Subject: Driverless floor washer that also carries advertising

Dear design team,

We run cleaning in shopping centres and station halls. We need a driverless floor scrubber-dryer that washes and dries hard floors during opening hours and shows advertisements on an upright screen on each side. The advertising contract covers both flanks, with a picture at least 550 mm tall. Our media partner changes the displays, which mount on the VESA 200 pattern.

It should clean at least 1,500 m² an hour, turns and overlaps included, run three hours on a charge and carry 60 litres of clean water. Our charging points are for 24 V machines. It must go through 1,000 mm openings and fit a parking bay 1,450 mm long and 1,400 mm high. Ready to work, with its water, it may weigh 350 kg at most.

The halls are joined by ramps of up to 8 degrees, and the machine must hold still on them when power fails. It works among the public, so it must stop short of a person ahead, including one lying on the floor, and short of a downward stair. It must turn round in an aisle 2 m wide.

Cleaning staff, not technicians, look after it daily. They must be able to take off the brushes and the floor wiper without tools, and reach both water tanks to rinse them. Everything near the floor lives in dirty water and detergent.

We expect to take 200 a year. The builder is a cleaning-machine maker with a sheet-metal and welding shop. At this volume it will not cut hardened moulds or press dies, and it assembles by hand.

Regards,
Head of Facilities

---

**What the halls ask for**

If turns and overlaps cost 30%, 1,500 m² an hour needs 2,140 m² of plain travel. A 660 mm path then needs 0.9 m/s, so I take 1 m/s. I size drives and brakes for 300 kg with water, inside the limit of 350. On 8 degrees that mass pulls with 300 × 9.81 × sin 8° = 410 N. This slope and an emergency stop from 1 m/s are the load cases for the running gear.

**Turning in a 2 m aisle**

Two driven wheels stand near mid-length, 630 mm apart, with swivel castors behind. Steering is by difference in speed. The furthest point, a rounded rear corner, is 790 mm from the turning centre, so the machine turns in a circle of 1.58 m. With a steered wheel at the nose and fixed wheels at the rear castors' place, the front would sweep at least 1,144 mm. That is a 2.29 m circle, too large for the aisle.

The slope and 30 N of rolling drag need (410 + 30) / 2 × 0.1 m = 22 N m at each wheel. A 400 W motor gives 1.27 N m × 30 × 0.8 = 30 N m through a 30:1 right-angle gearbox, at 95 rpm. Each motor brake gives 1.5 × 30 / 0.1 = 450 N at the tyre, so the pair has twice the 410 N that the ramp asks.

The wheel overhangs its outer 6205 bearing by 50.5 mm, and the bearings are 27 mm apart. If the drive wheels carried the whole machine, each would take 1,470 N and the outer bearing 1,470 × 77.5 / 27 = 4.2 kN, against a dynamic rating of 14 kN. The 25 mm axle, of stainless steel 304, sees 74 N m there, or 48 MPa, about a quarter of its yield stress. The notch at its sharp shoulder makes about 110 MPa, under a fatigue limit near 240.

A sprung castor under the nose catches forward tipping. It hangs 34 mm clear and rises 43 mm, because at the foot of a ramp a fixed one would lift the drive wheels.

**Washing 660 mm in a short deck**

One disc for this path would be 660 mm deep, and the tyres begin only 479 mm behind the front edge. Two discs of 330 mm fit. They turn against each other, so their torques on the deck cancel.

The deck weighs 26 kg. At work two springs, compressed 16 mm in all, add 16 × 8.6 = 138 N, which makes 40 kg on the brushes. With friction of 0.35 at a mean radius of 133 mm, each brush needs about 9 N m; its gear motor is rated at 15. Four equal links keep the deck level. A self-locking 900 N actuator lifts it by 60 mm, against a weight of 255 N.

The squeegee wipes 760 mm and trails on a vertical pivot behind the wheels, swinging 20 degrees each way to follow the water in turns. The deck, its clamp strips and the squeegee's metal body are stainless steel 304, mostly laser-cut and then bent or rolled, since they stand in detergent. The links and their hanger, the wheel and brush hubs and the drive wheels' axles are of the same steel: detergent attacks zinc plating and bare aluminium, and bare C45 rusts.

**Two tanks that can both be rinsed**

Stacked tanks would bury the lower mouth. I stand them side by side under one roof lid, each 285 × 470 × 540 mm with a 225 × 370 mm mouth. The clean tank's load is 147.5 mm off centre, which moves the full machine's balance by 60 × 147.5 / 300 = 30 mm, small against the track.

Both are rotationally moulded polyethylene from one mould. The suction of 0.11 bar puts 0.47 × 0.54 × 11,000 = 2.8 kN on a large wall, so the recovery tank gets a heavier charge: 8 mm of wall against 5. Three grooves round the body stiffen both; the wall's bending and creep are to be worked out before the mould is ordered.

**A skin that carries the screens**

The nose is curved both ways, which rules out bent sheet, and injection needs the moulds we cannot have. The large covers are vacuum-formed ABS, 4 mm thick in the finished shape. Forming asks for draft and rounded roots: the flanks of nose and rear cover have 1 degree and the screen surround 4. Each 29-inch panel shows a picture 646 mm tall and bolts by VESA 200 to an aluminium tray on the frame, so the plastic does not carry it. The screen bezels are laser-cut, and their edges are broken by hand before coating.

A hollow polyethylene bridge holds the lidar above the roof, where one unit sees all round. In the nose the body would hide everything behind. Two steel stays tie the bridge's rear bolts to the frame.

**Seeing a person on the floor**

A safety scanner is sunk through the base plate and leans 6 degrees forward. Its plane is 199 mm high at the front edge and 138 mm at the end of its field, 600 mm ahead of the bumper, so it meets a lying body. A level scanner at 199 mm could pass over one.

With 0.1 s of reaction and 2.5 m/s², a stop from 1 m/s takes 100 + 200 = 300 mm. On the brakes alone it takes 270 mm on the level and 410 mm down the ramp. Floor sensors look for stairs 473 mm ahead of the drive wheels. There is no scanner behind, so reversing is held to 0.1 m/s, and a rear safety edge yields 25 mm after it switches.

**Frame, power and leads**

The base is 6 mm steel plate with 25 mm square tube, laser-cut, welded and powder coated whole. A tube frame bolts on top and carries tanks and screens. Two 25.6 V, 100 Ah batteries lie low, just above the base plate, and slide out rearward.

All drives at their ratings take 2,600 W, or 102 A, and 118 A at a low battery's 22 V, under the 125 A fuse. Navigation and media player have separate 12 V outputs, so an advertisement cannot brown out the steering. Leads to the deck hang in loops. The lidar's lead runs inside the bridge through 20 mm holes that pass its plugs. A stretch hose joins squeegee and recovery tank. Motors, gearboxes, castors, actuators, fan, sensors and displays are bought.

**Building it and looking after it**

Base frame first, then castors, links, deck, squeegee carrier and wheel units. The upper frame is filled with tanks and plumbing on the bench and bolted on. Batteries, screens, electronics and covers follow; brushes, squeegee and skirts go on last.

For daily care the side skirts pull off three magnets each. The brushes pull off a wire snap ring at an estimated 70 to 95 N, still to be tested. The suction hose pulls off, and two hand nuts free the squeegee. It stands 78 mm high and slides out under the rear bumper, whose edge is at 82.

**Check against the brief**

- Output: 0.659 m × 0.995 m/s × 3,600 = 2,360 m²/h, or 1,650 after 30% losses. Met on paper; to be tested on a route. The 760 mm squeegee covers that path; drying is to be tested there too.
- Three hours: 5,120 Wh / 1,400 W = 3.7 h, or 3.1 h using 85% of the charge. Not shown, and to be tested: 1,400 W is an estimate, and over 1,450 W, or after 4% of ageing, larger batteries are needed. Charging takes a lithium charger with a pilot contact; whether the buyer's 24 V points offer that is still to be asked.
- 60 litres clean: about 63 to the brim, and 63 × 0.97 = 61 in a moulding 1% small. Met on paper; to be tested. A wall 1 mm thicker takes that last litre, so the powder charge must be held. A tank 20 mm lower would hold 0.27 × 0.45 × 20 = 2.4 litres less, and a small moulding of it less than 60.
- Openings and bay: met, at 867 mm wide (limit 1,000), 1,300 long (1,450) and 1,242 high (1,400).
- Mass: estimated at 226 kg dry and 286 with water; to be weighed. The 300 kg used for sizing is also inside 350.
- Turning: met, 1.58 m in 2 m.
- Ramps: motor torque (30 N m for 22) and brake force (900 N for 410) are met; wet grip is to be tested. The front edge and the bumper's rim behind it sit at 92 mm, 10 mm above those at the rear. At the ramp's foot the front edge clears by about 12 mm, where one at 82 would clear by only 2; the raised side blades and bristles may brush the ramp. The edge is twice as far from the rear castors as the drive tyres are, so 1 mm of squash and 3 mm of wear at those tyres take 2 × 4 = 8 mm of the 12. The tyres are changed at 3 mm of wear. Their squash is an estimate, so this is to be tested. On such tyres the nose castor, when reversing has swung it round, must rise to 74 + 8 = 82 mm but stops at 77, and would take load off the drive wheels and their brakes. Going forward it needs only 67 + 7 = 74 mm, so the computer crosses a ramp's foot only forward. The rising floor also enters the far end of the 600 mm scanner field there, so the computer slows the machine to 0.6 m/s, where a 300 mm field is enough, before it reaches a ramp on its map.
- Stopping for people: the stop of 270 to 410 mm lies inside the 600 mm field. Wet grip is to be tested: with friction under 900 / 2,940 = 0.31 the stop grows, and the speed must fall. A small body or an arm lying below the scanner's plane goes unseen, as does an adult just past a ramp's top, where the far end of the plane is up to 138 + 161 = 299 mm high: missed. A safety-rated depth camera must stand proud of the nose, whose slope would otherwise hide the nearest floor, and find it from the front edge to beyond 410 mm ahead; whether it can tell a limb from a ramp is to be tested.
- Stairs: missed in part. The drive wheels stop at least 60 mm short, but the nose then hangs over the edge. The same camera must stop the machine for missing floor before the nose reaches it. Its place, its mount and its view of the floor past the nose are still to be worked out. The model below does not have this camera, and must not be released without it. In reverse, until the castor wheels have swung round, the rear sensors look only 7 mm past them, but reaction alone takes 10: missed. They must move further back.
- Pictures and VESA 200: met, 646 mm for 550, on both sides.
- Tool-free care and tank access: met by the layout; the brushes' pull is to be tested.
- Dirty water: deck and squeegee are stainless, and so are the links, the wheel and brush hubs and the drive wheels' axles. The castors and the skirts' magnets are zinc-plated steel, the bolts of the castors, gearboxes, link hanger and floor sensors are not stainless, and the wheel rims, the bearing housings, the gearboxes and the two sprung beams are bare aluminium. Detergent attacks all of these: missed. Before release the steel must become stainless or sealed and the aluminium coated, and their life is to be tested.
- 200 a year without hard tooling: met, by laser cutting, bending, vacuum forming and rotational moulding.

Weak spots still open: the recovery tank reads full at about 44 litres, so it may need draining before the clean tank is empty. It must grow, unless the buyer, not yet asked, agrees to that stop. The welds of the wheel hangers carry the wheels' overhanging load, and their fatigue life is still to be worked out and tested. The suction hose must stretch about 4% at full swing.

design.py (build123d, millimetres) builds the pieces and their assembly, and ends with product, the parts list, where each made piece names the folder of its shop programs. Part 1 of 6:

FILE: design.py
"""Driverless floor scrubber-dryer with an advertising screen on each side.

y runs rearward from the front safety edge, +x is the robot's left side, the floor is z = 0.
"""
import functools
import math

from build123d import *


SIDES = (1, -1)

# ---- Shell: vacuum-formed ABS ----
WALL = 4
DRAFT, ROOT_R = 1, 6
GAP = 2  # between neighbouring covers
SIDE_X, SILL_X, SHOULDER_X, LID_X = 360, 392, 336, 270
SHELL_Z, SHOULDER_Z, ROOF_Z = 248, 1029, 1060
FRONT_SEAM, KINK_SEAM, REAR_SEAM = 526, 424, 1052  # y of the seams' middles
KINK_Z, KINK_R = (693, 828), 20
FLANK = [(SILL_X, 150, 0), (SILL_X, 259, 25), (SIDE_X, 306, 130)]  # x, z, radius: the sill and its flare
SHOULDER = [(SIDE_X, SHOULDER_Z, 12), (SHOULDER_X, ROOF_Z - 3, 12)]

NOSE_CENTRE, NOSE_REACH, NOSE_RISE = (560, 430), 494, 633  # the ellipse of the nose's profile
NOSE_ROWS = [  # angle on the ellipse, or mm below it; crown at the corner; corner's x; slope of the bevel; shield's half width and height
    (-215, 54, 377, 1.5, 106, 0.8), (-180, 49, 363, 1.5, 106, 0.8), (-145, 45, 350, 1.5, 106, 0.8), (-105, 43, 341, 1.5, 106, 0.8),
    (-55, 41, 337, 1.5, 106, 0.8), (0, 41, 336, 1.45, 108, 6), (5, 40, 335, 1.35, 109, 11), (12, 36, 332, 1.2, 116, 13),
    (20, 31, 328, 1.0, 132, 14), (30, 24, 323, 0.82, 162, 15), (40, 19, 321, 0.75, 194, 16), (50, 15, 321, 0.75, 223, 16),
    (60, 12, 323, 0.8, 243, 14), (70, 9, 327, 0.9, 251, 8), (80, 6, 333, 1.05, 252, 2), (90, 5, 337, 1.17, 252, 0.5)]
SHIELD_FLANK, CREASE_R = 28, 10
GROOVE_W, GROOVE_R, GROOVE_LIP_R, GROOVE_DEPTH = 20, 10, 20, 5  # soft lips for the formed sheet
GROOVES = [  # x, z along each of a cheek's three grooves
    [(132, 440), (141, 546), (182, 684), (247, 805), (305, 882), (351, 920)],
    [(161, 440), (175, 534), (213, 610), (265, 668), (310, 702), (350, 720)],
    [(185, 440), (206, 495), (242, 544), (282, 575), (318, 594), (350, 602)]]
GROOVE_END = [(70, 0), (45, 0), (29, 0), (18, 0), (11, 0.3), (5, 2), (0, 6.5)]  # the round end: how far before it, and how far the floor has risen
GROOVE_STEP, GROOVE_EASE = 42, 0.03  # between sections; the end rises less with each mm into the wall, which keeps that even
BAND_Z, BAND_Y, BAND_END, BAND_T = (407, 468), 72, 284, 3
BAND_X, BAND_R, BAND_TURN, BAND_FILLET, BAND_RIM_R, BAND_LEAN = 347, 1200, 15, 6, 12, 40  # the recess has leaning, rounded walls
BADGE_Z, BADGE_W, BADGE_R, BADGE_T = (789, 900), 150, 10, 2.5
CAMERA_Z, CAMERA_BORE = 720, 22

BRIDGE_Y, BRIDGE_TOP, BRIDGE_FLAT, BRIDGE_SPRING = (396, 524), 1154, 135, 990
BRIDGE_OUT, BRIDGE_IN, BRIDGE_EDGE = 178, 140, 7  # half axes of the arch's haunches
BRIDGE_BOLTS, BRIDGE_CABLE, PLUG_HOLE = [(287, 424), (279, 498)], (280, 461), 20  # x, y on the nose; the lidar's lead passes with its plugs on
STAY_T, STAY_W, STAY_X = 3, 22, 278  # two steel angles tie the bridge's rear bolts to the frame
LIDAR_Y, LIDAR_D, LIDAR_WINDOW, LIDAR_H, LIDAR_CABLE_X = 460, 122, (21, 66), 88, 74

SCREEN_Y, SCREEN_Z, SURROUND_X = 806, 651, 394
BEZEL, BEZEL_T = (454, 708), 4
PICTURE, LCD = (364, 646), (388, 672)  # 29-inch panel, 16 : 9
BEZEL_SCREWS = [(u * 211, v * 338) for u in SIDES for v in (-1, 0, 1)]
PORT_AT, PORT_PLATE, PORT_T, PORT_BLOCK = (494, 648), (98, 46), 1.5, (62, 22)
GRILLE_AT, GRILLE, GRILLE_PITCH, GRILLE_HOLE = (494, 497), (64, 180), 7.5, 3.5
BEACON_AT, BEACON_D, BEACON_H = (302, 998), 54, 38

REAR_Y, BULGE, CONSOLE_Y = 1167, (1192, 900), 1140
REAR_BEVEL_X, REAR_BEVEL = 346, 42  # the rear corners
LOCKER = (332, (296, 428), 1244)  # half width, z, y of the low box behind the batteries
DOOR_X, DOOR_Z, DOOR_HINGE_X = 343, 466, 300  # the box lifts as a door: drain hose, tap, filter, brake release and batteries
HATCH_Z, HATCH, HATCH_PLATE, HATCH_T = 620, (460, 220), (520, 280), 3
HATCH_SCREWS = [(u * 246, v * 126) for u in SIDES for v in SIDES]
VENT, VENT_HOLE, VENT_X = 150, 125, 110  # louvred filters in the hatch
STOP_X, KEY_X, RESET_X, CHARGE_X, AERIAL_AT = 250, 150, 200, -150, (148, 1070)
CONSOLE_X = (STOP_X, -STOP_X, KEY_X, RESET_X, CHARGE_X)
TOUCH_SCREW_X, ROOF_FALL = 56, 2.5
HINGE_X, HINGE_PITCH, HINGE_LEAF, HINGE_AXIS = 220, 30, 6, 6.5
LID_RIM, LID_RIBS, LID_RIB_PITCH = 25, 6, 78
FINGER_HOLE, FINGER_Y, STAY_Y = 25, 585, 752  # the lid's grip and its cord
GUTTER, GUTTER_T = (532, 32, 13), 1.5  # long, wide, high: under the lid's front and rear gap

# ---- Bumpers and skirts ----
BASE_X, BUMPER_X, BASE_TOP, BUMPER_Z = 416, 413.5, 196, 82
SILL_T, SILL_W, SILL_KNEE = 2, 48, 177  # the bevelled sill stays on the frame
SKIRT_T, SKIRT_Z, SKIRT_LIP, SKIRT_NOSE = 1.5, (90, SILL_KNEE - GAP), 24, (160, 170)  # the skirt under it pulls off by hand, for the squeegee and the brushes
MAGNET, MAGNET_Y, MAGNET_Z, SKIRT_BRACKET = (32, 7), (210, 730, 1020), 140, (40, 118)  # it lies on three brackets by its lip, and their magnets hold it in
FRONT_Y, FRONT_R, FRONT_TURN, FRONT_CORNER, FRONT_END = 26, 1120, 18, 80, 166
BACK_Y, BACK_CORNER, BACK_END = 1256, 100, 1056
EDGE_OUT, EDGE_Z, FRONT_LIFT = 20, (82, 111), 10  # the safety edges; the front one and its bumper's rim sit higher, for the foot of a ramp
REAR_EDGE_OUT, REAR_EDGE_R = 50, 150  # the rear one deepens round its corners, to give 25 after it has switched
SONAR_X, SONAR_Z, SONAR_BORE = 331, 141, 22
REAR_SONAR_X = 200
FLOOR_SENSORS, FLOOR_SENSOR, FLOOR_SCREW_X = [(300, 112), (325, 1195)], (36, 22, 24), 24  # they watch for stairs, the front pair 473 ahead of the wheels
SKIRT_FRONT, EDGE_LEAD_X = 126, 120
SILL_SCREWS = [(385, (FRONT_END + BACK_END) / 2 + 270 * (k - 1.5)) for k in range(4)]
FRONT_SCREWS = [(s * x, y) for s in SIDES for x, y in ((375, 150), (350, 124), (130, 150))]
BACK_SCREWS = [(s * x, y) for s in SIDES for x, y in ((385, 1080), (120, 1228))]
GUSSET, GUSSET_X = (46, 12), {True: (100, 250), False: (90,)}  # behind the front and the rear bumper

# ---- Frames: 6 mm plate and square tube ----
PLATE, PLATE_R, PLATE_X = 6, 8, 395
BASE_Z = BASE_TOP - WALL  # the base plate's top
UNDER_Z = BASE_Z - PLATE
TUBE, TUBE_T, TUBE_R = 25, 2.5, 4
INSERT_HOLE, CLINCH_HOLE = 7, 5.4  # for rivet nuts M5 and clinch nuts M4
BASE_RAIL_X, BASE_RAIL_Y, BASE_CROSS_Y = 362.5, (170, 1150), 530.5
FRAME_X = 312.5  # middle of the posts and side rails
INNER_X, OUTER_X = FRAME_X - TUBE / 2, FRAME_X + TUBE / 2
POST_Y, LEG_Y, FOOT, FOOT_BOLT = (537.5, 1042.5), 700, 58, 30
SHELF_Z, TANK_RAIL_Z, SIDE_RAIL_Z, TOP_Z = 445, 905, 996, ROOF_Z - LID_RIM - GUTTER_T - 0.1
RAIL_Z = SHELF_Z - TUBE / 2
PAN_T, PAN_RIM, PAN_SCREW_X = 2, 24, 200
SPOUT, SPOUT_Y = (16, 1.5, 30), 640  # across, wall, long: it leads spills from the shelf to the floor ahead of the squeegee
BRACKET_T, BRACKET_W, BRACKET_FOOT, BRACKET_TAB = 2, 40, 40, 17
NOSE_BRACKET_Z, LOW_BRACKET_Y, REAR_BRACKET_Z = 930, 437.5, (600, 900)
TRAY_T, TRAY_SCREW_Y, TRAY_LOW_Z, VESA = 2, 150, 296, 200
TRAY_BACK = OUTER_X + TRAY_T - SURROUND_X  # from the surround's face

# ---- Traction; z of a wheel unit runs outward from its hanger ----
WHEEL_D, WHEEL_W, WHEEL_X, WHEEL_Y, HANGER_X = 200, 50, 315, 585, 230
HANGER_W, HANGER_LEG, HANGER_LOW = 132, 50, 40
GEARBOX, GEARBOX_DEEP, GEARBOX_NECK, GEARBOX_PCD, GEAR_RATIO = 90, 80, 65, 86, 30
MOTOR, MOTOR_PILOT, MOTOR_SHAFT, MOTOR_PCD, MOTOR_L, BRAKE_L, ENCODER_L = 60, 50, 14, 70, 100, 35, 25  # 60 mm servo flange
MOTOR_X = HANGER_X - PLATE - GEARBOX_DEEP / 2
BEARING, BEARING_RING, BEARING_Z = (25, 52, 15), 33.6, (0, 27)  # 6205
GEARBOX_PILOT, BORE_CIRCLIP = 2.5, (55, 2, 2.15, 4.7, 6.7)  # DIN 472: groove, thickness, groove's width, back, lugs
SHOULDER_AT = BEARING_Z[1] + BEARING[2]
HOUSING_D, HOUSING_SPIGOT, HOUSING_FLANGE, HOUSING_L = 66, 64, (104, 10), 50
SEAL = (30, 47, 7)
AXLE_IN, AXLE_IN_D, CENTRE_HOLE = -56, 20, 3
HUB_Z, HUB_D, HUB_FLANGE, HUB_FLANGE_Z, HUB_PCD, HUB_BOLTS = (53, 90), 40, 76, (72, 82), 60, 5
RIM_WEB, TYRE_T, WASHER = 6, 15, (36, 4)
KEYS = {20: (6, 6, 25, 3.5), 25: (8, 7, 25, 4)}  # DIN 6885 by shaft: width, height, length, depth in the shaft
INNER_KEY_Z, OUTER_KEY_Z = -34, 71
CIRCLIPS = {25: (23.9, 1.2, 1.3, 3, 4.4)}  # DIN 471: groove, thickness, groove's width, back, lugs

WHEEL_GUARD = (35, 40, 71, 27.5)  # inward, outward, half length, height
CASTOR_AT, NOSE_CASTOR_Y = (230, 1150), 82
# The nose castor only stops tipping. At the foot of an 8-degree ramp it must stand 67 high, or 74 when it has swung round: it rises on a spring
# The spring's seat slides up two fixed bolts, so that nothing rises through the bumper into the scanner's plane
CASTOR = dict(d=100, w=32, h=128, plate=(100, 85, 3), pitch=(80, 60), hole=9, trail=38, hub=44, axle=10, t=2.5, race=(64, 10))
STEM_CASTOR = dict(d=50, w=18, h=68, plate=(32, 32, 3), stem=(10, 25), trail=23, hub=25, axle=6, t=2, race=(40, 8))
SUPPORT_CASTOR = dict(d=40, w=16, h=55, plate=(24, 24, 3), stem=(8, 20), trail=16, hub=20, axle=5, t=2, race=(32, 7))
STOOL_T, STOOL = 4, (104, 110)
NOSE_STOOL, NOSE_POCKET = (160, 55, 25), (46, 19)  # the nose's is a beam with a pocket for the spring
GUIDE_T, GUIDE_W, GUIDE_PITCH, NOSE_BOLT_L = 15, (66, 28), 130, 70
GUIDE_Z = UNDER_Z - GUIDE_T
NOSE_BOLT_PLAY = 0.3  # in its bushes: it takes up the scatter of the welded guide plate
NOSE_THREAD, NOSE_RELIEF, NOSE_BOLT_HEAD = (12, 18), (9.4, 3.5), (22, 11)  # across and long, of each
NOSE_SEAT_Z, NOSE_TRAVEL = GUIDE_Z - NOSE_BOLT_L + 1, NOSE_BOLT_L - NOSE_STOOL[2] - 2  # the wheel hangs 34 clear, and rises 43
NOSE_SPRING_Z = NOSE_SEAT_Z + NOSE_STOOL[2] - NOSE_POCKET[1]
NOSE_SPRING = dict(wire=4, outer=44, active_coils=4.5, free_length=84, fitted_length=UNDER_Z - NOSE_SPRING_Z)  # 45 to 380 N
RELEASE_AT, RELEASE_BRACKET, RELEASE_LEVER = (62, 1016, 230), (50, 60), 42  # the brakes' release knob; the reach of each brake's lever

# ---- Lifts: two like parallelograms ----
LINK, LINK_W, LINK_T, LINK_DROP, LINK_PLAY = 150, 24, 8, 23, 1  # the play at each side of a link takes up the brake's scatter
LINK_REACH = math.sqrt(LINK ** 2 - LINK_DROP ** 2)
BUSH, SWING_BUSH = (10, 12, 10, 18), (16, 18, 12, 24)  # bore, outside, length, flange
YOKE_X, YOKE_Z, YOKE_R, YOKE_BACK, YOKE_REACH, YOKE_PIVOTS = 70, 58, 9, 25, (140, 110), (95, 135)
DECK_PIVOT_Y, SQUEEGEE_HANG_Y, HANGER_Y = 395, 580, (528, 604)
HANGER_BOLTS = [(s * 35, y) for s in SIDES for y in (558, 590)]
SQUEEGEE_PIVOT_Y = SQUEEGEE_HANG_Y + LINK_REACH
LIFT_REACH, BUFFER = 85, (40, 30)
LIFT_Y = (DECK_PIVOT_Y - LIFT_REACH, SQUEEGEE_PIVOT_Y + LIFT_REACH)
CLEVIS, CLEVIS_T, CLEVIS_PIN_AT, PIN_D = (30, 35, 24), 4, 26, 6  # across, high, long
LOWER_CLEVIS_H, SLOT_TOP, FLOAT_TRAVEL = 40, 33, 14  # the pin lifts the squeegee at the slot's top, and lets it float in its middle
CLEVIS_Z = YOKE_Z + PLATE + BUFFER[1]
PIN_Z = (CLEVIS_Z + SLOT_TOP, SHELF_Z - TUBE - CLEVIS_PIN_AT)
ACTUATOR_SHUT, ACTUATOR_EYE, ACTUATOR_OFF = 205, 20, 38
DECK_LIFT, SQUEEGEE_LIFT = (-38, 60), (-10, 50)  # 0 is where new bristles and blades meet the floor
BEAM, BEAM_PITCH, BEAM_POCKET, GUIDE_BOLT_L, DECK_TRAVEL = (30, 102, 25), 72, (26, 8), 80, 30  # the deck's actuator presses through a beam on two springs
BEAM_Z = YOKE_Z + PLATE + GUIDE_BOLT_L - 1 - BEAM[2]
DECK_SPRING = dict(wire=2.5, outer=25, active_coils=7, free_length=68, fitted_length=BEAM_Z + BEAM_POCKET[1] - YOKE_Z - PLATE)  # the pair: 50 N, and 8.6 N a mm

BRUSH_D, BRUSH_X, BRUSH_Y, BRUSH_BACK, BRUSH_BACK_D = 330, 165, LIFT_Y[0], (30, 42), 310  # the bristles meet in the middle
BRUSH_WEAR = 20  # of bend and wear; then a plastic ring on the brush's back meets the floor, and all metal is 5 or more above it
DECK_T, DECK_X, DECK_Y, DECK_SKIRT = 3, 333, (142, 472), 25
DECK_Z = YOKE_Z - DECK_T
BRUSH_MOTOR, BRUSH_PCD, BRUSH_PILOT, BRUSH_SHAFT_Z = (120, 70, 100, 230), 100, 60, (36.5, 66)
DRIVER_D, DRIVER_SPIGOT, DRIVER_Z, DRIVER_NECK, DOWEL_R, DOWEL_D = 96, 55, (27, 49), 36, 38, 8
# A wire ring, 93 N a mm, sinks into the hub's groove as a brush is pushed on (50 N) or pulled off (72 N without friction, 93 wet: 5.6 to 7 times its weight)
SNAP_WIRE, SNAP_D, SNAP_GROOVE, SNAP_SET = 2.5, 55, (49.8, 2.65), 0.3  # seated, it is still closed by 0.3, and presses the brush up with 33 N
BRUSH_BORE, BRUSH_LEAD, BRUSH_CATCH = DRIVER_SPIGOT + 0.3, (6, 20), 50  # the lead-in's length and angle; the angle of the cone that the ring catches
NOZZLE_R = 82
BLADE_T, STRIP_T, STRIP_W, BLADE_TOP, BLADE_SCREW_Z, BLADE_SLOT = 3, 2, 20, 50, 38, 10
SIDE_BLADE, SIDE_SCREWS, GUARD, GUARD_SCREWS = 330, (-130, 0, 130), 650, (-285, -95, 95, 285)

SWING_AT, SWING = 35, 20
SWING_Y = SQUEEGEE_PIVOT_Y + SWING_AT
ARM_Z, TOP_T, BOSS_D, BOSS_SPIGOT, BOSS_L, PIVOT_FOOT = 40, 5, 32, 28, 40, 12
BOSS_Z = ARM_Z + PLATE + 1
STOP_D = 20
STOP_AT, SPRING_X, SPRING_AT, SPRING_Y, SPRING_Z = (37, -8), 45, 72, 885, 52
SPRING_WIRE, SPRING_D = 1.4, 10
RIB_T, RIB_Z, RIB_SCREW_Z, RIB_SCREWS, SQUEEGEE_X = 5, (15, ARM_Z - TOP_T), 25, 5, 380
FRONT_ARC, REAR_ARC = (75, 823, -1), (340, 610, 1)  # y of the centre, radius of the blade's seat, side that the blade lies on; the ribs close at the tips
NOTCH, NOTCHES, NOTCH_SPREAD = (10, 9), 6, 0.8
STUD_AT, SPIGOT_Y, SPIGOT_L, ROLLER_AT, ROLLER_D = (85, 919), 924, 43, (373, 860), 50
ROLLER_PLAY = 0.2
SQUEEGEE_BACK = 105  # 78 high, it slides so far back off its arm, and then out sideways under skirt and bumper
SUPPORT_AT, SUPPORT_CLEAR, SUPPORT_Z, SUPPORT_W, SUPPORT_FOOT = (170, 980), 3, 66, 50, (892, 926)  # the bar sinks onto two castors, whose stems set the blades' deflection

# ---- Water and air ----
TANK, TANK_X, TANK_Y, TANK_R, TANK_EDGE = (285, 470, 540), 147.5, 790, 45, 20  # 10 shorter than the gap between the rails, for the moulding's 1%
TANK_T = {1: 5, -1: 8}  # one mould, two charges: the recovery tank bears the suction
TANK_Z, TANK_RIBS, TANK_RIB_DEPTH = SHELF_Z + PAN_T, (125, 240, 352), 16
TANK_BOLT_Z, TANK_BRACKET, TANK_SLOT, INSERT_HEAD = 872, (30, 31, 35), 10, 1.5  # wide, foot, high
MOUTH, LID_T, KNOB_Y = (225, 370, 30), 8, 205
GASKET_T, GASKET_SET = 8, 5.5  # closed-cell sponge, free and squeezed
PIPE, PIPE_T, PIPE_L, GROMMET = 40, 2, 460, (50, 60, 4)  # for hose of 40 bore
FAN_AT, INLET_AT, DRAIN_AT, OUTLET_AT = (-195, 700), (-66, 894), (-62, 968), (62, 968)
BULKHEAD, FAN_STUB, UNION_STUB, BACK_NUT = (66, 5), 24, 40, (55, 10)  # flange and threads: each clamps the tank's floor to the shelf by a back nut of its own
UNION_L, UNION_GASKET, UNION_SET = 18, (36, 44, 3), 2.5  # a union squeezes its flat gasket on the stub's end, while its nut is 4.5 short of the back nut
UNION_Z = TANK_Z + TANK_T[-1] - UNION_STUB - UNION_SET + UNION_L  # the top of a union's nut
FAN_D, FAN_PCD, FAN_FLANGE_T, FAN_PAD_T, FAN_PAD_SET, FAN_MOTOR_D = 145, 170, 4, 20, 15, 90
FAN_HORN, CUFF_Z, CUFF_L, SILENCER = (88, 140), -80, 28, (70, 220)  # the exhaust horn's radius and angle; the silencer ends under the base plate
HOSE_D, HOSE_Z, HOSE_START, HOSE_R, CLIP_W, SOCKET_L = 46, 378, 1020, 65, 9, 20
VALVE_D, VALVE_Y, VALVE_BARB = 56, 1205, 20  # the drain valve in its clip; its barb begins so far from the clip's middle
LEVEL_Z = {1: 502, -1: 849}  # "full" trips 29 below the level at which the ball shuts the fan's pipe
G_HALF, G_DRAIN = 21, 48  # G 1/2 and G 1 1/2

# ---- Electrics ----
BATTERY, BATTERY_AT, BEARER_Y, BOX_T, BOX_RIM = (190, 360, 205), (200, 978), (832, 1012), 2, 10
CLAMP_W, CLAMP_LOW, CLAMP_SCREW_X, CLAMP_SLOT = 60, 270, 18, 4
BATTERY_Z = BASE_Z + PLATE + BOX_T
PANEL, PANEL_T, PANEL_SCREW_Z, POWER_Z, CONTROL_Z = (648, 280), 3, 120, 620, 680
POWER_UNITS = {  # place on the panel, size, sockets below, sockets above
    "Fuse": ((0, -70), (120, 36, 44), 6, 3), "Contactor": ((0, 75), (70, 60, 44), 1, 3),
    "Traction drive": ((-185, -30), (160, 130, 44), 5, 3), "Cleaning driver": ((185, -30), (160, 130, 50), 6, 3),
    "Safety relay": ((-185, 115), (190, 40, 60), 0, 15), "Converter": ((185, 115), (160, 44, 50), 0, 6)}
CONTROL_UNITS = {"Computer": ((170, 0), (200, 140, 56), 2, 7), "Media player": ((-190, 50), (150, 100, 30), 4, 3), "Router": ((-20, 80), (80, 70, 26), 0, 3)}
BOARD, BOARD_AT, STANDOFF = (160, 80, 1.6), (-60, -80), 10
BOARD_GRID = [(50 * k - 75, s * 35) for k in range(4) for s in SIDES]
PLUG_ROWS = [("right sonar", "middle sonar", "left sonar", "right rear sonar", "left rear sonar", "water valve", "clean level"),
             ("recovery level", "right beacon", "supply", "left beacon", "safety relay", "computer")]
PLUGS = {name: (20 * k - 60, 52 * row - 26) for row, names in enumerate(PLUG_ROWS) for k, name in enumerate(names)}  # on the board
CABLE_HOLE, CABLE_HOLE_D = (290, 200), 24
# The scanner is sunk through the base plate and leans forward. Its plane clears the bumper's top by 6, is under 200 from the front edge on,
# and 138 high at the end of the longest field: it meets a person who lies on the floor
SCANNER_Y, SCANNER, SCANNER_SCREW_X, SCANNER_SWEEP = 205, (76, 80), 48, 49
SCAN_Z, SCAN_TILT = 199, 6  # over the front edge's tip
CRADLE, CRADLE_T, SCANNER_WINDOW = (126, 50), 3, (116, 164)  # the window in the base plate: its width, and the y of its front
SCANNER_SEAT = Pos(0, FRONT_Y - EDGE_OUT, SCAN_Z) * Rot(SCAN_TILT, 0, 0) * Pos(0, SCANNER_Y - FRONT_Y + EDGE_OUT, -SCANNER_SWEEP)

CLEAR = {3: 3.4, 4: 4.5, 5: 5.5, 6: 6.6, 8: 9, 10: 11}  # clearance holes
UP = (Align.CENTER, Align.CENTER, Align.MIN)
X, Y, Z = Vector(1, 0, 0), Vector(0, 1, 0), Vector(0, 0, 1)


# ======== Sketching tools ========
def tan(degrees):
    return math.tan(math.radians(degrees))


def polar(r, degrees):
    return r * math.cos(math.radians(degrees)), r * math.sin(math.radians(degrees))


def outline(corners, inset=0.0):
    """A face through corners (u, v) or (u, v, radius), drawn in by inset all round."""
    points = [Vector(c[0], c[1]) for c in corners]
    hand = math.copysign(1, sum(a.cross(b).Z for a, b in zip(points, points[1:] + points[:1])))
    runs = []
    for k, corner in enumerate(corners):
        come, go = (points[k] - points[k - 1]).normalized(), (points[(k + 1) % len(points)] - points[k]).normalized()
        turn = math.atan2(come.cross(go).Z, come.dot(go))
        tip = points[k] + Z.cross(come + go) * (hand * inset / (1 + come.dot(go)))
        r = corner[2] - inset * hand * math.copysign(1, turn) if corner[2:] and corner[2] else 0
        leg, rise = r * math.tan(abs(turn) / 2), r / math.cos(turn / 2) - r
        runs.append([tip - come * leg, tip + (go - come).normalized() * rise, tip + go * leg] if r > 0 else [tip])
    edges = []
    for run, following in zip(runs, runs[1:] + runs[:1]):
        if len(run) > 1:
            edges.append(Edge.make_three_point_arc(*run))
        if (following[0] - run[-1]).length > 1e-6:
            edges.append(Edge.make_line(run[-1], following[0]))
    face = Face(Wire(edges))
    return face if face.normal_at().Z > 0 else -face


def both(half):
    """The corners of a symmetric outline, from those at +u."""
    return [*half, *((-c[0], *c[1:]) for c in half[::-1] if c[0])]


def oblong(w, h, r=0, at=(0, 0)):
    return [(at[0] + u * w / 2, at[1] + v * h / 2, r) for u, v in ((1, -1), (1, 1), (-1, 1), (-1, -1))]


def bent(line, t, r):
    """The section of sheet t thick on the left of line (u, v), bent at the inside radius r or that which a corner names."""
    points, near, far = [Vector(p[0], p[1]) for p in line], [], []
    for k, p in enumerate(points):
        come = (p - points[k - 1] if k else points[1] - p).normalized()
        go = (points[k + 1] - p).normalized() if k + 1 < len(points) else come
        q, left, radius = p + Z.cross(come + go) * (t / (1 + come.dot(go))), come.cross(go).Z, line[k][2] if line[k][2:] else r
        near.append((p.X, p.Y, (radius + t * (left > 0)) * (abs(left) > 1e-6)))
        far.append((q.X, q.Y, (radius + t * (left < 0)) * (abs(left) > 1e-6)))
    return outline(near + far[::-1])


def across(y):
    """The plane of x and z at y; it faces the front."""
    return Plane.XZ.offset(-y)


def along(x):
    """The plane of y and z at x; it faces +x."""
    return Plane.YZ.offset(x)


def level(z):
    return Plane.XY.offset(z)


def ruled(*faces):
    return Solid.make_loft([f.outer_wire() for f in faces], ruled=True)


def block(xs, ys, zs):
    return Solid.make_box(xs[1] - xs[0], ys[1] - ys[0], zs[1] - zs[0], Plane((xs[0], ys[0], zs[0])))


def rod(d, start, way, length):
    return Solid.make_cylinder(d / 2, length, Plane(Vector(start), z_dir=Vector(way)))


def facing(point, way, x_dir=None):
    """The place at point whose z points the given way."""
    return Plane(Vector(point), x_dir=x_dir, z_dir=Vector(way)).location


def holes(d, points, way=Z, reach=30):
    """Drills the part being built, reach to either side of each point."""
    add([rod(d, Vector(p) - Vector(way) * reach, way, 2 * reach) for p in points], mode=Mode.SUBTRACT)


def seat_holes(d, places, reach=10):
    """Drills the part being built along the z of each place."""
    add([place * rod(d, -Z * reach, Z, 2 * reach) for place in places], mode=Mode.SUBTRACT)


def slots(d, travel, places, reach=5):
    """Cuts a slot along the y of each place, for a screw of clearance d to move by travel."""
    shape = outline(oblong(d, travel + d, d / 2))
    add([place * Solid.extrude(Pos(0, 0, -reach) * shape, Z * 2 * reach) for place in places], mode=Mode.SUBTRACT)


def turned(profile):
    """Adds a profile (radius, z), revolved about z, to the part being built."""
    revolve(Plane.XZ * outline(profile), Axis.Z)


def on_skin(body, start, way):
    """The place where a line of sight meets a body, with z out of its skin."""
    point, normal = min(body.find_intersection_points(Axis(start, way)), key=lambda hit: (hit[0] - Vector(start)).length)
    normal = -normal if normal.dot(Vector(way)) > 0 else normal
    return facing(point, normal, (X - normal * normal.X).normalized())


def ring(bore, outside, low, high, lead=0.0):
    """Adds a ring about z, with its edges broken by lead."""
    a, b = bore / 2, outside / 2
    corners = [(a + lead, low), (b - lead, low), (b, low + lead), (b, high - lead), (b - lead, high), (a + lead, high), (a, high - lead), (a, low + lead)]
    turned(corners if lead else corners[::2])


def circle_of(d, count, first=45):
    return [polar(d / 2, first + 360 * k / count) for k in range(count)]


def corners_of(w, h):
    return [(u * w / 2, v * h / 2) for u in SIDES for v in SIDES]


def plate(corners, t, *drillings):
    """A flat piece from z = 0 to t; each drilling is a diameter and its points."""
    with BuildPart() as flat:
        extrude(outline(corners), amount=t)
        for d, points in drillings:
            holes(d, [(*p, 0) for p in points], reach=2 * t)
    return flat.part


def coil(spring):
    """The room that a compression spring takes as fitted."""
    with BuildPart() as wound:
        ring(spring["outer"] - 2 * spring["wire"], spring["outer"], 0, spring["fitted_length"])
    return wound.part


def channel(width, leg, t, r):
    """The section of a U that stands on v = 0."""
    return bent([(-width / 2, leg), (-width / 2, 0), (width / 2, 0), (width / 2, leg)], t, r)


# ======== Skin: each body is the outside, or with inset = WALL the inside ========
def flank_cutter(side, seam, way, inset):
    """All that lies outside the flank of a cover that leaves the seam toward y = way, with its draft."""
    start = across(seam - way * 60) * outline([(side * c[0], *c[1:]) for c in [*FLANK, (SIDE_X, 1200, 0), (500, 1200, 0), (500, 150, 0)]], -inset)
    return Solid.extrude(Pos(side * 60 * tan(DRAFT), 0, 0) * start, Vector(-side * 640 * tan(DRAFT), way * 640, 0))


def plinth(top, corners, depth, taper, edge, inset):
    """A body under the plane top that widens by taper on its way down, with a rounded top edge."""
    less = inset / polar(1, taper)[0]
    with BuildPart() as body:
        add(ruled(top.offset(-depth) * outline(corners, less - depth * tan(taper)), top.offset(-inset) * outline(corners, less - inset * tan(taper))))
        fillet(body.faces().sort_by(Axis(top.origin, top.z_dir))[-1].edges(), edge - inset)
    return body.part


def nose_section(row):
    """Points across the nose: bevel, cheek, the shield's flank and the shield."""
    station, crown, corner, slope, shield, rise = row
    dy, dz = polar(1, max(station, 0))
    reach = Vector(0, -NOSE_REACH * dy, NOSE_RISE * dz)
    centre, out = Vector(0, NOSE_CENTRE[0], NOSE_CENTRE[1] + min(station, 0)), reach.normalized()
    cheek = lambda x: crown * (x / corner) ** 2
    top, far = shield - SHIELD_FLANK, SILL_X + 12
    half = [(0, -rise), (top, cheek(top) - rise * 0.85), (shield, cheek(shield)), ((shield + corner) / 2, cheek((shield + corner) / 2)),
            (corner, crown), (far, crown + slope * (far - corner)), (far, reach.length - 12)]
    return [centre + reach - out * depth + X * x for x, depth in [(-x, d) for x, d in half[:0:-1]] + half]


def blended(edges, r, inset, normal):
    """The edges with their creases rounded, all but the first and the last; normal tells which creases are hollow."""
    legs = [0, 0]
    for before, after in zip(edges[1:-2], edges[2:-1]):
        turn = (before % 1).get_signed_angle(after % 0, -normal)
        legs.append(max(r * tan(abs(turn) / 2), 4) - inset * tan(turn / 2))
    legs += [0, 0]
    kept = [e.trim(a / e.length, 1 - b / e.length) for e, a, b in zip(edges, legs, legs[1:])]
    blends = [Edge.make_bezier(a @ 1, whole @ 1, b @ 0) if leg else None for a, b, whole, leg in zip(kept, kept[1:], edges, legs[1:])]
    return [e for two in zip(kept, blends + [None]) for e in two if e]


@functools.cache
def nose_body(inset=0.0):
    grid, wires = [nose_section(row) for row in NOSE_ROWS], []
    for k, points in enumerate(grid):
        before, after, moved = grid[max(k - 1, 0)], grid[min(k + 1, len(grid) - 1)], list(points)
        for i in range(1, len(points) - 1):
            run = after[i] - before[i] if 0 < k < len(grid) - 1 else (Z if k == 0 else Y)
            a, b = ((q - p).cross(run).normalized() for p, q in ((points[max(i - 1, 1)], points[max(i, 2)]), (points[min(i, 10)], points[min(i + 1, 11)])))
            moved[i] = points[i] - (a + b) * (inset / (1 + a.dot(b)))
        runs = [(0, 1), (1, 2), (2, 3, 4), (4, 5), (5, 6, 7), (7, 8), (8, 9, 10), (10, 11), (11, 12)]
        edges = blended([(Edge.make_line if len(run) == 2 else Edge.make_three_point_arc)(*(moved[i] for i in run)) for run in runs], CREASE_R, inset, (points[12] - points[0]).cross(points[6] - points[0]))
        wires.append(Wire([*edges, Edge.make_line(moved[12], moved[0])]))
    with BuildPart() as body:
        add(Solid.make_loft(wires))
        add([flank_cutter(s, FRONT_SEAM, -1, inset) for s in SIDES], mode=Mode.SUBTRACT)
        fillet([e for e in body.edges(Select.NEW) if e.bounding_box().size.Z > 1 and e.center().Y < NOSE_CENTRE[0] - 20], CREASE_R - inset)
    return body.part


def on_nose(x, z):
    return on_skin(nose_body(), (x, 0, z), Y)


def on_crown(x, y):
    return on_skin(nose_body(), (x, y, BRIDGE_TOP), -Z)


@functools.cache
def groove_stations(k, inset):
    """Places along a groove, with y out of the skin; it ends round, on the bevel."""
    plan = Edge.make_spline([Vector(x, 0, z) for x, z in GROOVES[k]])
    run = plan.length - GROOVE_END[0][0]
    steps = round(run / GROOVE_STEP)
    stations = [*((run * n / steps, 0) for n in range(steps)), *((plan.length - before, risen) for before, risen in GROOVE_END)]
    seats = [on_nose(p.X, p.Z) for far, _ in stations for p in [plan @ (far / plan.length)]]
    path = Edge.make_spline([seat.position for seat in seats])
    ways = [path.tangent_at(seat.position) for seat in seats]
    return [facing(seat.position, way, seat.z_axis.direction.cross(way).normalized()) * Pos(0, risen * (1 - GROOVE_EASE * inset), 0) for seat, way, (_, risen) in zip(seats, ways, stations)]


def grooves(inset):
    half = GROOVE_W / 2
    section = outline(both([(0, -1.5 * GROOVE_DEPTH, GROOVE_R), (half, -0.5, GROOVE_LIP_R), (half + 14, 2.1), (half + 15, 8)]), -inset)
    left = [Solid.make_loft([(place * section).outer_wire() for place in groove_stations(k, inset)]) for k in range(len(GROOVES))]
    return left + [g.mirror(Plane.YZ) for g in left]


def band_line(end):
    """The band's outer face in plan, from its middle to y = end."""
    apex, corner = BAND_Y - BAND_R * (1 / polar(1, BAND_TURN)[0] - 1), BAND_X - 19
    knee = apex + corner * tan(BAND_TURN)
    flank = knee + 33
    return [(0, apex, BAND_R), (corner, knee, 26), (BAND_X, flank, 26), (BAND_X + (end - flank) * tan(DRAFT), end)]


def band_recess(inset):
    """Its walls lean outward, as the forming needs."""
    leg, deep = tan((90 - BAND_LEAN) / 2), 24
    room, flare, line = (BAND_FILLET + inset) * leg, deep * tan(BAND_LEAN), band_line(BAND_END + 50)
    low, high, end = BAND_Z[0] - room, BAND_Z[1] + room, BAND_END + room
    floor = band_line(end)[-1][0] - BAND_T - inset
    with BuildPart() as recess:
        extrude(level(low - flare) * outline(both([(floor + 60, 0), *((floor + out, end + out * tan(BAND_LEAN)) for out in (60, -20))])), amount=high - low + 2 * flare)
        add(ruled(*(level(z) * outline(both(line), BAND_T + inset - out) for z, out in ((low - flare, deep), (low, 0), (high, 0), (high + flare, deep)))), mode=Mode.SUBTRACT)
        edges = [e for e in recess.edges() if low - flare + 1 < e.center().Z < high + flare - 1 and abs(e.center().X) < floor + deep]
        fillet([e for e in edges if e.bounding_box().size.Z < 1 or e.center().Y > BAND_END], BAND_FILLET + inset)
    return recess.part


@functools.cache
def nose_form(inset=0.0):
    """The nose with its grooves and the recess for the band."""
    body, recess, flutes = nose_body(inset), band_recess(inset), grooves(inset)
    with BuildPart() as form:
        add(body)
        add(recess, mode=Mode.SUBTRACT)
        fillet(form.edges(Select.NEW), BAND_RIM_R - inset)
        add(flutes, mode=Mode.SUBTRACT)
    return form.part


def seam_line(shift):
    """y, z of the seam between nose and side panel, moved rearward by shift."""
    return [(KINK_SEAM + shift, SHELL_Z), (KINK_SEAM + shift, KINK_Z[0] - shift / 3, KINK_R - shift), (FRONT_SEAM + shift, KINK_Z[1] - shift / 3, KINK_R + shift), (FRONT_SEAM + shift, ROOF_Z + 20)]


def bridge_seats():
    return [on_crown(s * x, y) for s in SIDES for x, y in BRIDGE_BOLTS]


def make_nose():
    with BuildPart() as nose:
        add(nose_form())
        extrude(along(0) * outline([*seam_line(-GAP / 2), (0, ROOF_Z + 20), (0, SHELL_Z)]), amount=450, both=True, mode=Mode.INTERSECT)
        add(nose_form(WALL), mode=Mode.SUBTRACT)
        seat_holes(CAMERA_BORE, [on_nose(0, CAMERA_Z)])
        seat_holes(CLEAR[6], bridge_seats())
        seat_holes(PLUG_HOLE, [on_crown(*BRIDGE_CABLE)])
    return nose.part


def make_band():
    line = [(c[0], c[1], c[2] - BAND_T) if c[2:] else c for c in band_line(BAND_END)]
    with BuildPart() as band:
        extrude(level(BAND_Z[0]) * bent([(-c[0], *c[1:]) for c in line[:0:-1]] + line, BAND_T, 0), amount=BAND_Z[1] - BAND_Z[0])
    return band.part


def make_badge():
    with BuildPart() as badge:
        extrude(across(0) * outline([(0, BADGE_Z[0], BADGE_R), (BADGE_W / 2, BADGE_Z[1], BADGE_R), (-BADGE_W / 2, BADGE_Z[1], BADGE_R)]), amount=-300)
        add(nose_body(-BADGE_T), mode=Mode.INTERSECT)
        add(nose_body(-0.1), mode=Mode.SUBTRACT)
    return badge.part


def make_camera_bezel():
    with BuildPart() as bezel:
        turned([(8, -WALL), (CAMERA_BORE / 2 - 0.6, -WALL), (CAMERA_BORE / 2 - 0.1, 0.5 - WALL), (CAMERA_BORE / 2 - 0.1, 0), (22, 0), (22, 0.6), (14, 8), (8, 8)])
    return bezel.part


@functools.cache
def bridge_body(inset=0.0):
    """The arch; its feet follow the nose."""
    def arch(y, less):
        def edge(a, b, side, start, end):
            return Edge.make_ellipse(a, b, Plane((side * BRIDGE_FLAT, y, BRIDGE_SPRING), x_dir=(1, 0, 0), z_dir=(0, -1, 0)), start, end)
        edges = []
        for a, b in ((BRIDGE_OUT - less, BRIDGE_TOP - BRIDGE_SPRING - less), (BRIDGE_IN + less + 0.01, BRIDGE_IN + less)):
            edges += [edge(a, b, 1, 0, 90), edge(a, b, -1, 90, 180), Edge.make_line((-BRIDGE_FLAT, y, BRIDGE_SPRING + b), (BRIDGE_FLAT, y, BRIDGE_SPRING + b))]
        edges += [Edge.make_line((s * (BRIDGE_FLAT + BRIDGE_OUT - less), y, BRIDGE_SPRING), (s * (BRIDGE_FLAT + BRIDGE_IN + less + 0.01), y, BRIDGE_SPRING)) for s in SIDES]
        return Face(Wire(edges))
    with BuildPart() as bridge:
        extrude(arch(BRIDGE_Y[0] + inset, inset), amount=BRIDGE_Y[1] - BRIDGE_Y[0] - 2 * inset, dir=Y)
        fillet([e for e in bridge.edges() if e.bounding_box().size.Y < 1 and e.center().Z > BRIDGE_SPRING + 1], BRIDGE_EDGE - inset)
        add(nose_body(-inset - 0.1), mode=Mode.SUBTRACT)
    return bridge.part


def make_bridge():
    with BuildPart() as bridge:
        add(bridge_body())
        add(bridge_body(WALL), mode=Mode.SUBTRACT)
        seat_holes(9, bridge_seats(), 6)
        seat_holes(PLUG_HOLE, [on_crown(*BRIDGE_CABLE)], 6)
        holes(7, [(0, LIDAR_Y, BRIDGE_TOP)], reach=6)  # 1/4-20 screw of the lidar
        holes(14, [(0, LIDAR_Y, BRIDGE_SPRING + BRIDGE_IN)], reach=6)  # the driver's way to it
        holes(PLUG_HOLE, [(LIDAR_CABLE_X, LIDAR_Y, BRIDGE_TOP)], reach=6)
        holes(4.2, [(0, LIDAR_Y + s * 44, BRIDGE_TOP) for s in SIDES], reach=6)  # the lidar's dowels
    return bridge.part


def under_bridge():
    """Places of the bridge's bolts inside the nose; z points up them."""
    return [Pos(on_skin(nose_body(WALL), seat.position, -seat.z_axis.direction).position - seat.position) * seat * Pos(0, 0, -0.08) for seat in bridge_seats()]


def stay_seats():
    """Under the rear bolts' washers, turned about y so that each stay's leg lies flat on the rail."""
    seats = [place * Pos(0, 0, -WIDE_WASHER[2]) for place in under_bridge()[1::2]]
    return [facing(seat.position, up - Y * up.Y, Y.cross(up).normalized()) for seat in seats for up in [seat.z_axis.direction]]


def stay_screw():
    """Where a stay meets the top rail, about its seat."""
    seat = stay_seats()[0].position
    return Vector(0, POST_Y[0] - TUBE / 2 - seat.Y, TOP_Z - TUBE / 2 - seat.Z)


def make_bridge_stay():
    screw, rise = stay_screw(), -bridge_seats()[1].z_axis.direction.Y
    slope = tan(math.degrees(math.asin(rise)))
    with BuildPart() as stay:
        extrude(along(0) * bent([(screw.Y, screw.Z - 10), (screw.Y, screw.Y * slope), (-11, -11 * slope)], STAY_T, STAY_T), amount=STAY_W / 2, both=True)
        holes(CLEAR[6], [(0, 0, 0)], Vector(0, -slope, 1).normalized(), 6)
        holes(5, [screw], Y, 6)
    return stay.part


@functools.cache
def side_body(inset=0.0):
    """The left flank with the screen's surround."""
    with BuildPart() as side:
        extrude(across(KINK_SEAM - 20 + inset) * outline([*FLANK, *SHOULDER, (LID_X - 40, ROOF_Z + 2, 0), (LID_X - 40, 150, 0)], inset),
                amount=-(REAR_SEAM - KINK_SEAM + 40 - 2 * inset))
        add(plinth(along(SURROUND_X), oblong(BEZEL[0] + 12, BEZEL[1] + 12, 20, (SCREEN_Y, SCREEN_Z)), SURROUND_X - SIDE_X + 12, 4, 8, inset))
        fillet(side.edges(Select.NEW), ROOT_R + inset)
    return side.part


def grille_holes():
    """y, z of the speaker's perforation: staggered rows in a slot."""
    spots = [((i + j % 2 / 2) * GRILLE_PITCH, j * GRILLE_PITCH) for j in range(-12, 13) for i in range(-5, 5)]
    straight = (GRILLE[1] - GRILLE[0]) / 2
    return [(GRILLE_AT[0] + u, GRILLE_AT[1] + v) for u, v in spots if math.hypot(u, max(abs(v) - straight, 0)) <= GRILLE[0] / 2 - 1]


def beacon_seat(side):
    return on_skin(side_body().mirror(Plane.YZ) if side < 0 else side_body(), (side * BEACON_AT[0], BEACON_AT[1], BRIDGE_TOP), -Z)


@functools.cache
def make_left_panel():
    with BuildPart() as panel:
        add(side_body())
        extrude(along(LID_X + GAP) * outline([*seam_line(GAP / 2), (REAR_SEAM - GAP / 2, ROOF_Z + 20), (REAR_SEAM - GAP / 2, SHELL_Z)]), amount=200, mode=Mode.INTERSECT)
        add(side_body(WALL), mode=Mode.SUBTRACT)
        extrude(along(SURROUND_X - 2 * WALL) * outline(oblong(LCD[0] + 4, LCD[1] + 4, 6, (SCREEN_Y, SCREEN_Z))), amount=20, mode=Mode.SUBTRACT)
        extrude(along(SIDE_X - 2 * WALL) * outline(oblong(PORT_BLOCK[0] + 4, PORT_BLOCK[1] + 4, 6, PORT_AT)), amount=20, mode=Mode.SUBTRACT)
        holes(CLEAR[4], [(SURROUND_X, SCREEN_Y + u, SCREEN_Z + v) for u, v in BEZEL_SCREWS], X, 6)
        holes(GRILLE_HOLE, [(SIDE_X, y, z) for y, z in grille_holes()], X, 6)
        seat_holes(12.5, [beacon_seat(1)])
    return panel.part


def make_right_panel():
    return make_left_panel().mirror(Plane.YZ)


def make_screen_bezel():
    with BuildPart() as bezel:
        with BuildSketch():
            RectangleRounded(*BEZEL, 14)
            RectangleRounded(PICTURE[0] + 2.4, PICTURE[1] + 2.4, 1, mode=Mode.SUBTRACT)
            with Locations(*BEZEL_SCREWS):
                Circle(CLEAR[4] / 2, mode=Mode.SUBTRACT)
        extrude(amount=BEZEL_T)
    return bezel.part


def make_port_plate():
    with BuildPart() as plate:
        with BuildSketch():
            RectangleRounded(*PORT_PLATE, 3)
            with Locations((19, 0)):
                Circle(9, mode=Mode.SUBTRACT)  # audio and service jack
            with Locations((-3, 0), (-21, 0)):
                RectangleRounded(14, 14, 1, mode=Mode.SUBTRACT)  # USB and network
        extrude(amount=PORT_T)
    return plate.part

@functools.cache
def rear_body(inset=0.0):
    front = REAR_SEAM - 130
    profile = [(front, 100), (REAR_Y, 100), (REAR_Y, 800, 200), (*BULGE, 90), (CONSOLE_Y, ROOF_Z - (CONSOLE_Y - REAR_SEAM) * tan(ROOF_FALL), 82),
               (front, ROOF_Z + 130 * tan(ROOF_FALL))]
    corner, far = REAR_BEVEL_X - inset * tan(REAR_BEVEL / 2), SILL_X + 2
    rows = [(corner, inset), (far, inset + tan(REAR_BEVEL) * (far - corner))]
    slope = (ROOF_Z - SHOULDER_Z) / (SIDE_X - SHOULDER_X + 4)
    shoulder = [(SHOULDER_X - 2 + run, ROOF_Z + 130 * tan(ROOF_FALL) - slope * run) for run in (-20, 70)]
    shoulders = [across(front) * outline([(s * x, z) for x, z in [*shoulder, (shoulder[1][0], shoulder[0][1])]], -inset) for s in SIDES]
    with BuildPart() as rear:
        add(ruled(*(along(x) * outline(profile, less) for x, less in [(-x, less) for x, less in rows[::-1]] + rows)))
        add([Solid.extrude(face, Vector(0, 300, -300 * tan(ROOF_FALL))) for face in shoulders], mode=Mode.SUBTRACT)
        add([flank_cutter(s, REAR_SEAM, 1, inset) for s in SIDES], mode=Mode.SUBTRACT)
        extrude(along(0) * outline([(REAR_SEAM - 20, SHELL_Z - 30), (1300, SHELL_Z - 5), (1300, 1100), (REAR_SEAM - 20, 1100)]), amount=450, both=True, mode=Mode.INTERSECT)
    return rear.part


@functools.cache
def door_body(inset=0.0):
    half, (low, high), y = LOCKER
    with BuildPart() as door:
        add(block((-DOOR_X - 30, DOOR_X + 30), (REAR_Y - 20, REAR_Y - inset), (SHELL_Z - 30, DOOR_Z + 30)))
        add(plinth(Plane((0, y, 0), x_dir=-X, z_dir=Y), oblong(2 * half, high - low, 22, (0, (low + high) / 2)), y - REAR_Y + 10, 3, 13, inset))
        fillet(door.edges(Select.NEW), ROOT_R + inset)
    return door.part


def doorway():
    """The notch in the rear cover."""
    return across(REAR_Y) * outline(both([(DOOR_X + GAP, SHELL_Z - 20, 5), (DOOR_X + GAP, DOOR_Z + GAP / 2, 5)]))


def door_hinges():
    return [facing((s * DOOR_HINGE_X, REAR_Y, DOOR_Z), Y, -X) for s in SIDES]


def make_locker_door():
    with BuildPart() as door:
        add(door_body())
        add(block((-DOOR_X, DOOR_X), (REAR_Y - 2 * WALL, 1300), (SHELL_Z, DOOR_Z - GAP / 2)), mode=Mode.INTERSECT)
        add(door_body(WALL), mode=Mode.SUBTRACT)
        seat_holes(CLEAR[5], hinge_seats(-1, door_hinges()), 6)
    return door.part


def on_console(x):
    """A place on the slanted face at the top of the rear cover."""
    up = Vector(0, CONSOLE_Y - BULGE[0], ROOF_Z - (CONSOLE_Y - REAR_SEAM) * tan(ROOF_FALL) - BULGE[1]).normalized()
    return facing(Vector(x, *BULGE) + up * 68, up.cross(X), X)


def on_roof(x, y):
    """A place on the roof, which falls away behind the rear seam."""
    return Pos(x, REAR_SEAM, ROOF_Z) * Rot(-ROOF_FALL, 0, 0) * Pos(0, y - REAR_SEAM, 0)


def hinge_leaves(row):
    """Places of the hinges' leaves on the rear cover (row 1) or on the lid (-1)."""
    return [Pos(s * HINGE_X, REAR_SEAM, ROOF_Z + HINGE_AXIS) * Rot(-ROOF_FALL * (row > 0), 0, 0) * Pos(0, 0, -HINGE_AXIS) for s in SIDES]


def hinge_seats(row, leaves=None):
    return [leaf * Pos(u * HINGE_PITCH / 2, row * HINGE_PITCH / 2, 0) for leaf in leaves or hinge_leaves(row) for u in SIDES]


def rear_holes():
    """Diameter and place of each drilled hole: 22 mm panel devices, touch panel, hatch, hinges, aerials."""
    return [*((22.5, on_console(x)) for x in CONSOLE_X), *((CLEAR[4], on_console(s * TOUCH_SCREW_X)) for s in SIDES), (16, on_console(0)),
            *((7, facing((u, REAR_Y, HATCH_Z + v), Y)) for u, v in HATCH_SCREWS), *((CLEAR[5], p) for p in [*hinge_seats(1), *hinge_seats(1, door_hinges())]),
            *((CLEAR[6], on_roof(s * AERIAL_AT[0], AERIAL_AT[1])) for s in SIDES)]


def make_rear_cover():
    with BuildPart() as cover:
        add(rear_body())
        add(block((-450, 450), (REAR_SEAM + GAP / 2, 1300), (SHELL_Z, 1100)), mode=Mode.INTERSECT)
        add(rear_body(WALL), mode=Mode.SUBTRACT)
        extrude(across(REAR_Y) * outline(oblong(*HATCH, 20, (0, HATCH_Z))), amount=10, both=True, mode=Mode.SUBTRACT)
        extrude(doorway(), amount=10, both=True, mode=Mode.SUBTRACT)
        add([place * rod(d, -Z * 6, Z, 12) for d, place in rear_holes()], mode=Mode.SUBTRACT)
    return cover.part


def make_hatch():
    with BuildPart() as hatch:
        with BuildSketch():
            RectangleRounded(*HATCH_PLATE, 14)
            with GridLocations(2 * VENT_X, 0, 2, 1):
                RectangleRounded(VENT_HOLE, VENT_HOLE, 2, mode=Mode.SUBTRACT)  # the warm air leaves here
            with Locations(*HATCH_SCREWS):
                Circle(CLEAR[5] / 2, mode=Mode.SUBTRACT)
        extrude(amount=HATCH_T)
    return hatch.part


@functools.cache
def lid_body(inset=0.0):
    size, middle = (2 * LID_X - GAP, REAR_SEAM - FRONT_SEAM - 2 * GAP), (0, (REAR_SEAM + FRONT_SEAM) / 2)
    with BuildPart() as lid:
        add(plinth(level(ROOF_Z), oblong(*size, 12, middle), LID_RIM + 10, 2.5, 5, inset))
        for k in range(LID_RIBS):
            rib = oblong(34, size[1] - 80, 16, ((k - (LID_RIBS - 1) / 2) * LID_RIB_PITCH, middle[1] - 12))
            add(ruled(level(ROOF_Z - inset) * outline(rib, 0.3 * inset), level(ROOF_Z + 3 - inset) * outline(rib, 6 + 0.3 * inset)))
    return lid.part


def make_roof_lid():
    with BuildPart() as lid:
        add(lid_body())
        split(bisect_by=level(ROOF_Z - LID_RIM))
        add(lid_body(WALL), mode=Mode.SUBTRACT)
        seat_holes(CLEAR[5], hinge_seats(-1), 6)
        holes(FINGER_HOLE, [(0, FINGER_Y, ROOF_Z)])
    return lid.part


def make_gutter():
    """It lies on a top rail, and turns what drips through the lid's gap toward the tanks, away from the electrics."""
    length, width, high = GUTTER
    edge = TUBE / 2 + 2
    with BuildPart() as gutter:
        extrude(along(0) * bent([(edge - width, high), (edge - width, 0), (edge, 0)], GUTTER_T, GUTTER_T), amount=length / 2, both=True)
    return gutter.part


def bumper_plan(front, end):
    if not front:
        return both([(BUMPER_X, end, 0), (BUMPER_X, BACK_Y, BACK_CORNER)])
    apex = FRONT_Y - FRONT_R * (1 / polar(1, FRONT_TURN)[0] - 1)
    return both([(0, apex, FRONT_R), (BUMPER_X, apex + BUMPER_X * tan(FRONT_TURN), FRONT_CORNER), (BUMPER_X, end, 0)])


@functools.cache
def bumper_body(front, inset=0.0):
    plan, foot = bumper_plan(front, FRONT_END + 30 if front else BACK_END - 30), BUMPER_Z - 15
    with BuildPart() as body:
        add(ruled(level(foot) * outline(plan, inset - 15 * tan(DRAFT)), level(BASE_TOP - inset) * outline(plan, inset + (BASE_TOP - inset - BUMPER_Z) * tan(DRAFT))))
        fillet(body.faces().sort_by(Axis.Z)[-1].edges(), 8 - inset)
    return body.part


def sonar_seats(front):
    if front:
        return [on_skin(bumper_body(True), (x, 0, SONAR_Z), Y) for x in (-SONAR_X, 0, SONAR_X)]
    return [on_skin(bumper_body(False), (x, 1400, SONAR_Z), -Y) for x in (-REAR_SONAR_X, REAR_SONAR_X)]


def bumper(front):
    with BuildPart() as shell:
        add(bumper_body(front))
        add(block((-450, 450), (0, FRONT_END) if front else (BACK_END, 1300), (BUMPER_Z + FRONT_LIFT * front, 300)), mode=Mode.INTERSECT)
        add(bumper_body(front, WALL), mode=Mode.SUBTRACT)
        holes(CLEAR[5], [(x, y, BASE_TOP) for x, y in (FRONT_SCREWS if front else BACK_SCREWS)], reach=6)
        holes(8, [(EDGE_LEAD_X, FRONT_Y if front else BACK_Y, sum(EDGE_Z) / 2 + FRONT_LIFT * front)], Y, 15)
        seat_holes(SONAR_BORE, sonar_seats(front))
    return shell.part


def make_front_bumper():
    return bumper(True)


def make_rear_bumper():
    return bumper(False)


def safety_edge(front):
    """Pressure-sensitive rubber edge, bent to the bumper."""
    half = BUMPER_X + EDGE_OUT
    plan = outline(bumper_plan(True, 300), -EDGE_OUT) if front else outline(both([(half, 900), (half, BACK_Y + REAR_EDGE_OUT, REAR_EDGE_R)]))
    with BuildPart() as edge:
        extrude(level(EDGE_Z[0] + FRONT_LIFT * front) * plan, amount=EDGE_Z[1] - EDGE_Z[0])
        fillet(edge.edges().filter_by(Axis.Z, reverse=True), 6)
        add(block((-SILL_X - 12, SILL_X + 12) if front else (-450, 450), (-10, SKIRT_FRONT - 26) if front else (BACK_END + 12, 1400), (0, 300)), mode=Mode.INTERSECT)
        add(bumper_body(front), mode=Mode.SUBTRACT)
    return edge.part


def make_front_edge():
    return safety_edge(True)


def make_rear_edge():
    return safety_edge(False)


def make_sill():
    """Both ends are alike, so that it serves either side."""
    top, middle = BASE_Z + SILL_T, (FRONT_END + BACK_END) / 2
    with BuildPart() as sill:
        extrude(across(0) * bent([(BASE_X, SILL_KNEE), (BASE_X - (top - SILL_KNEE), top), (BASE_X - SILL_W, top)], SILL_T, 3), amount=middle - FRONT_END - GAP, both=True)
        holes(CLEAR[5], [(x, y - middle, top) for x, y in SILL_SCREWS], reach=4)
    return sill.part
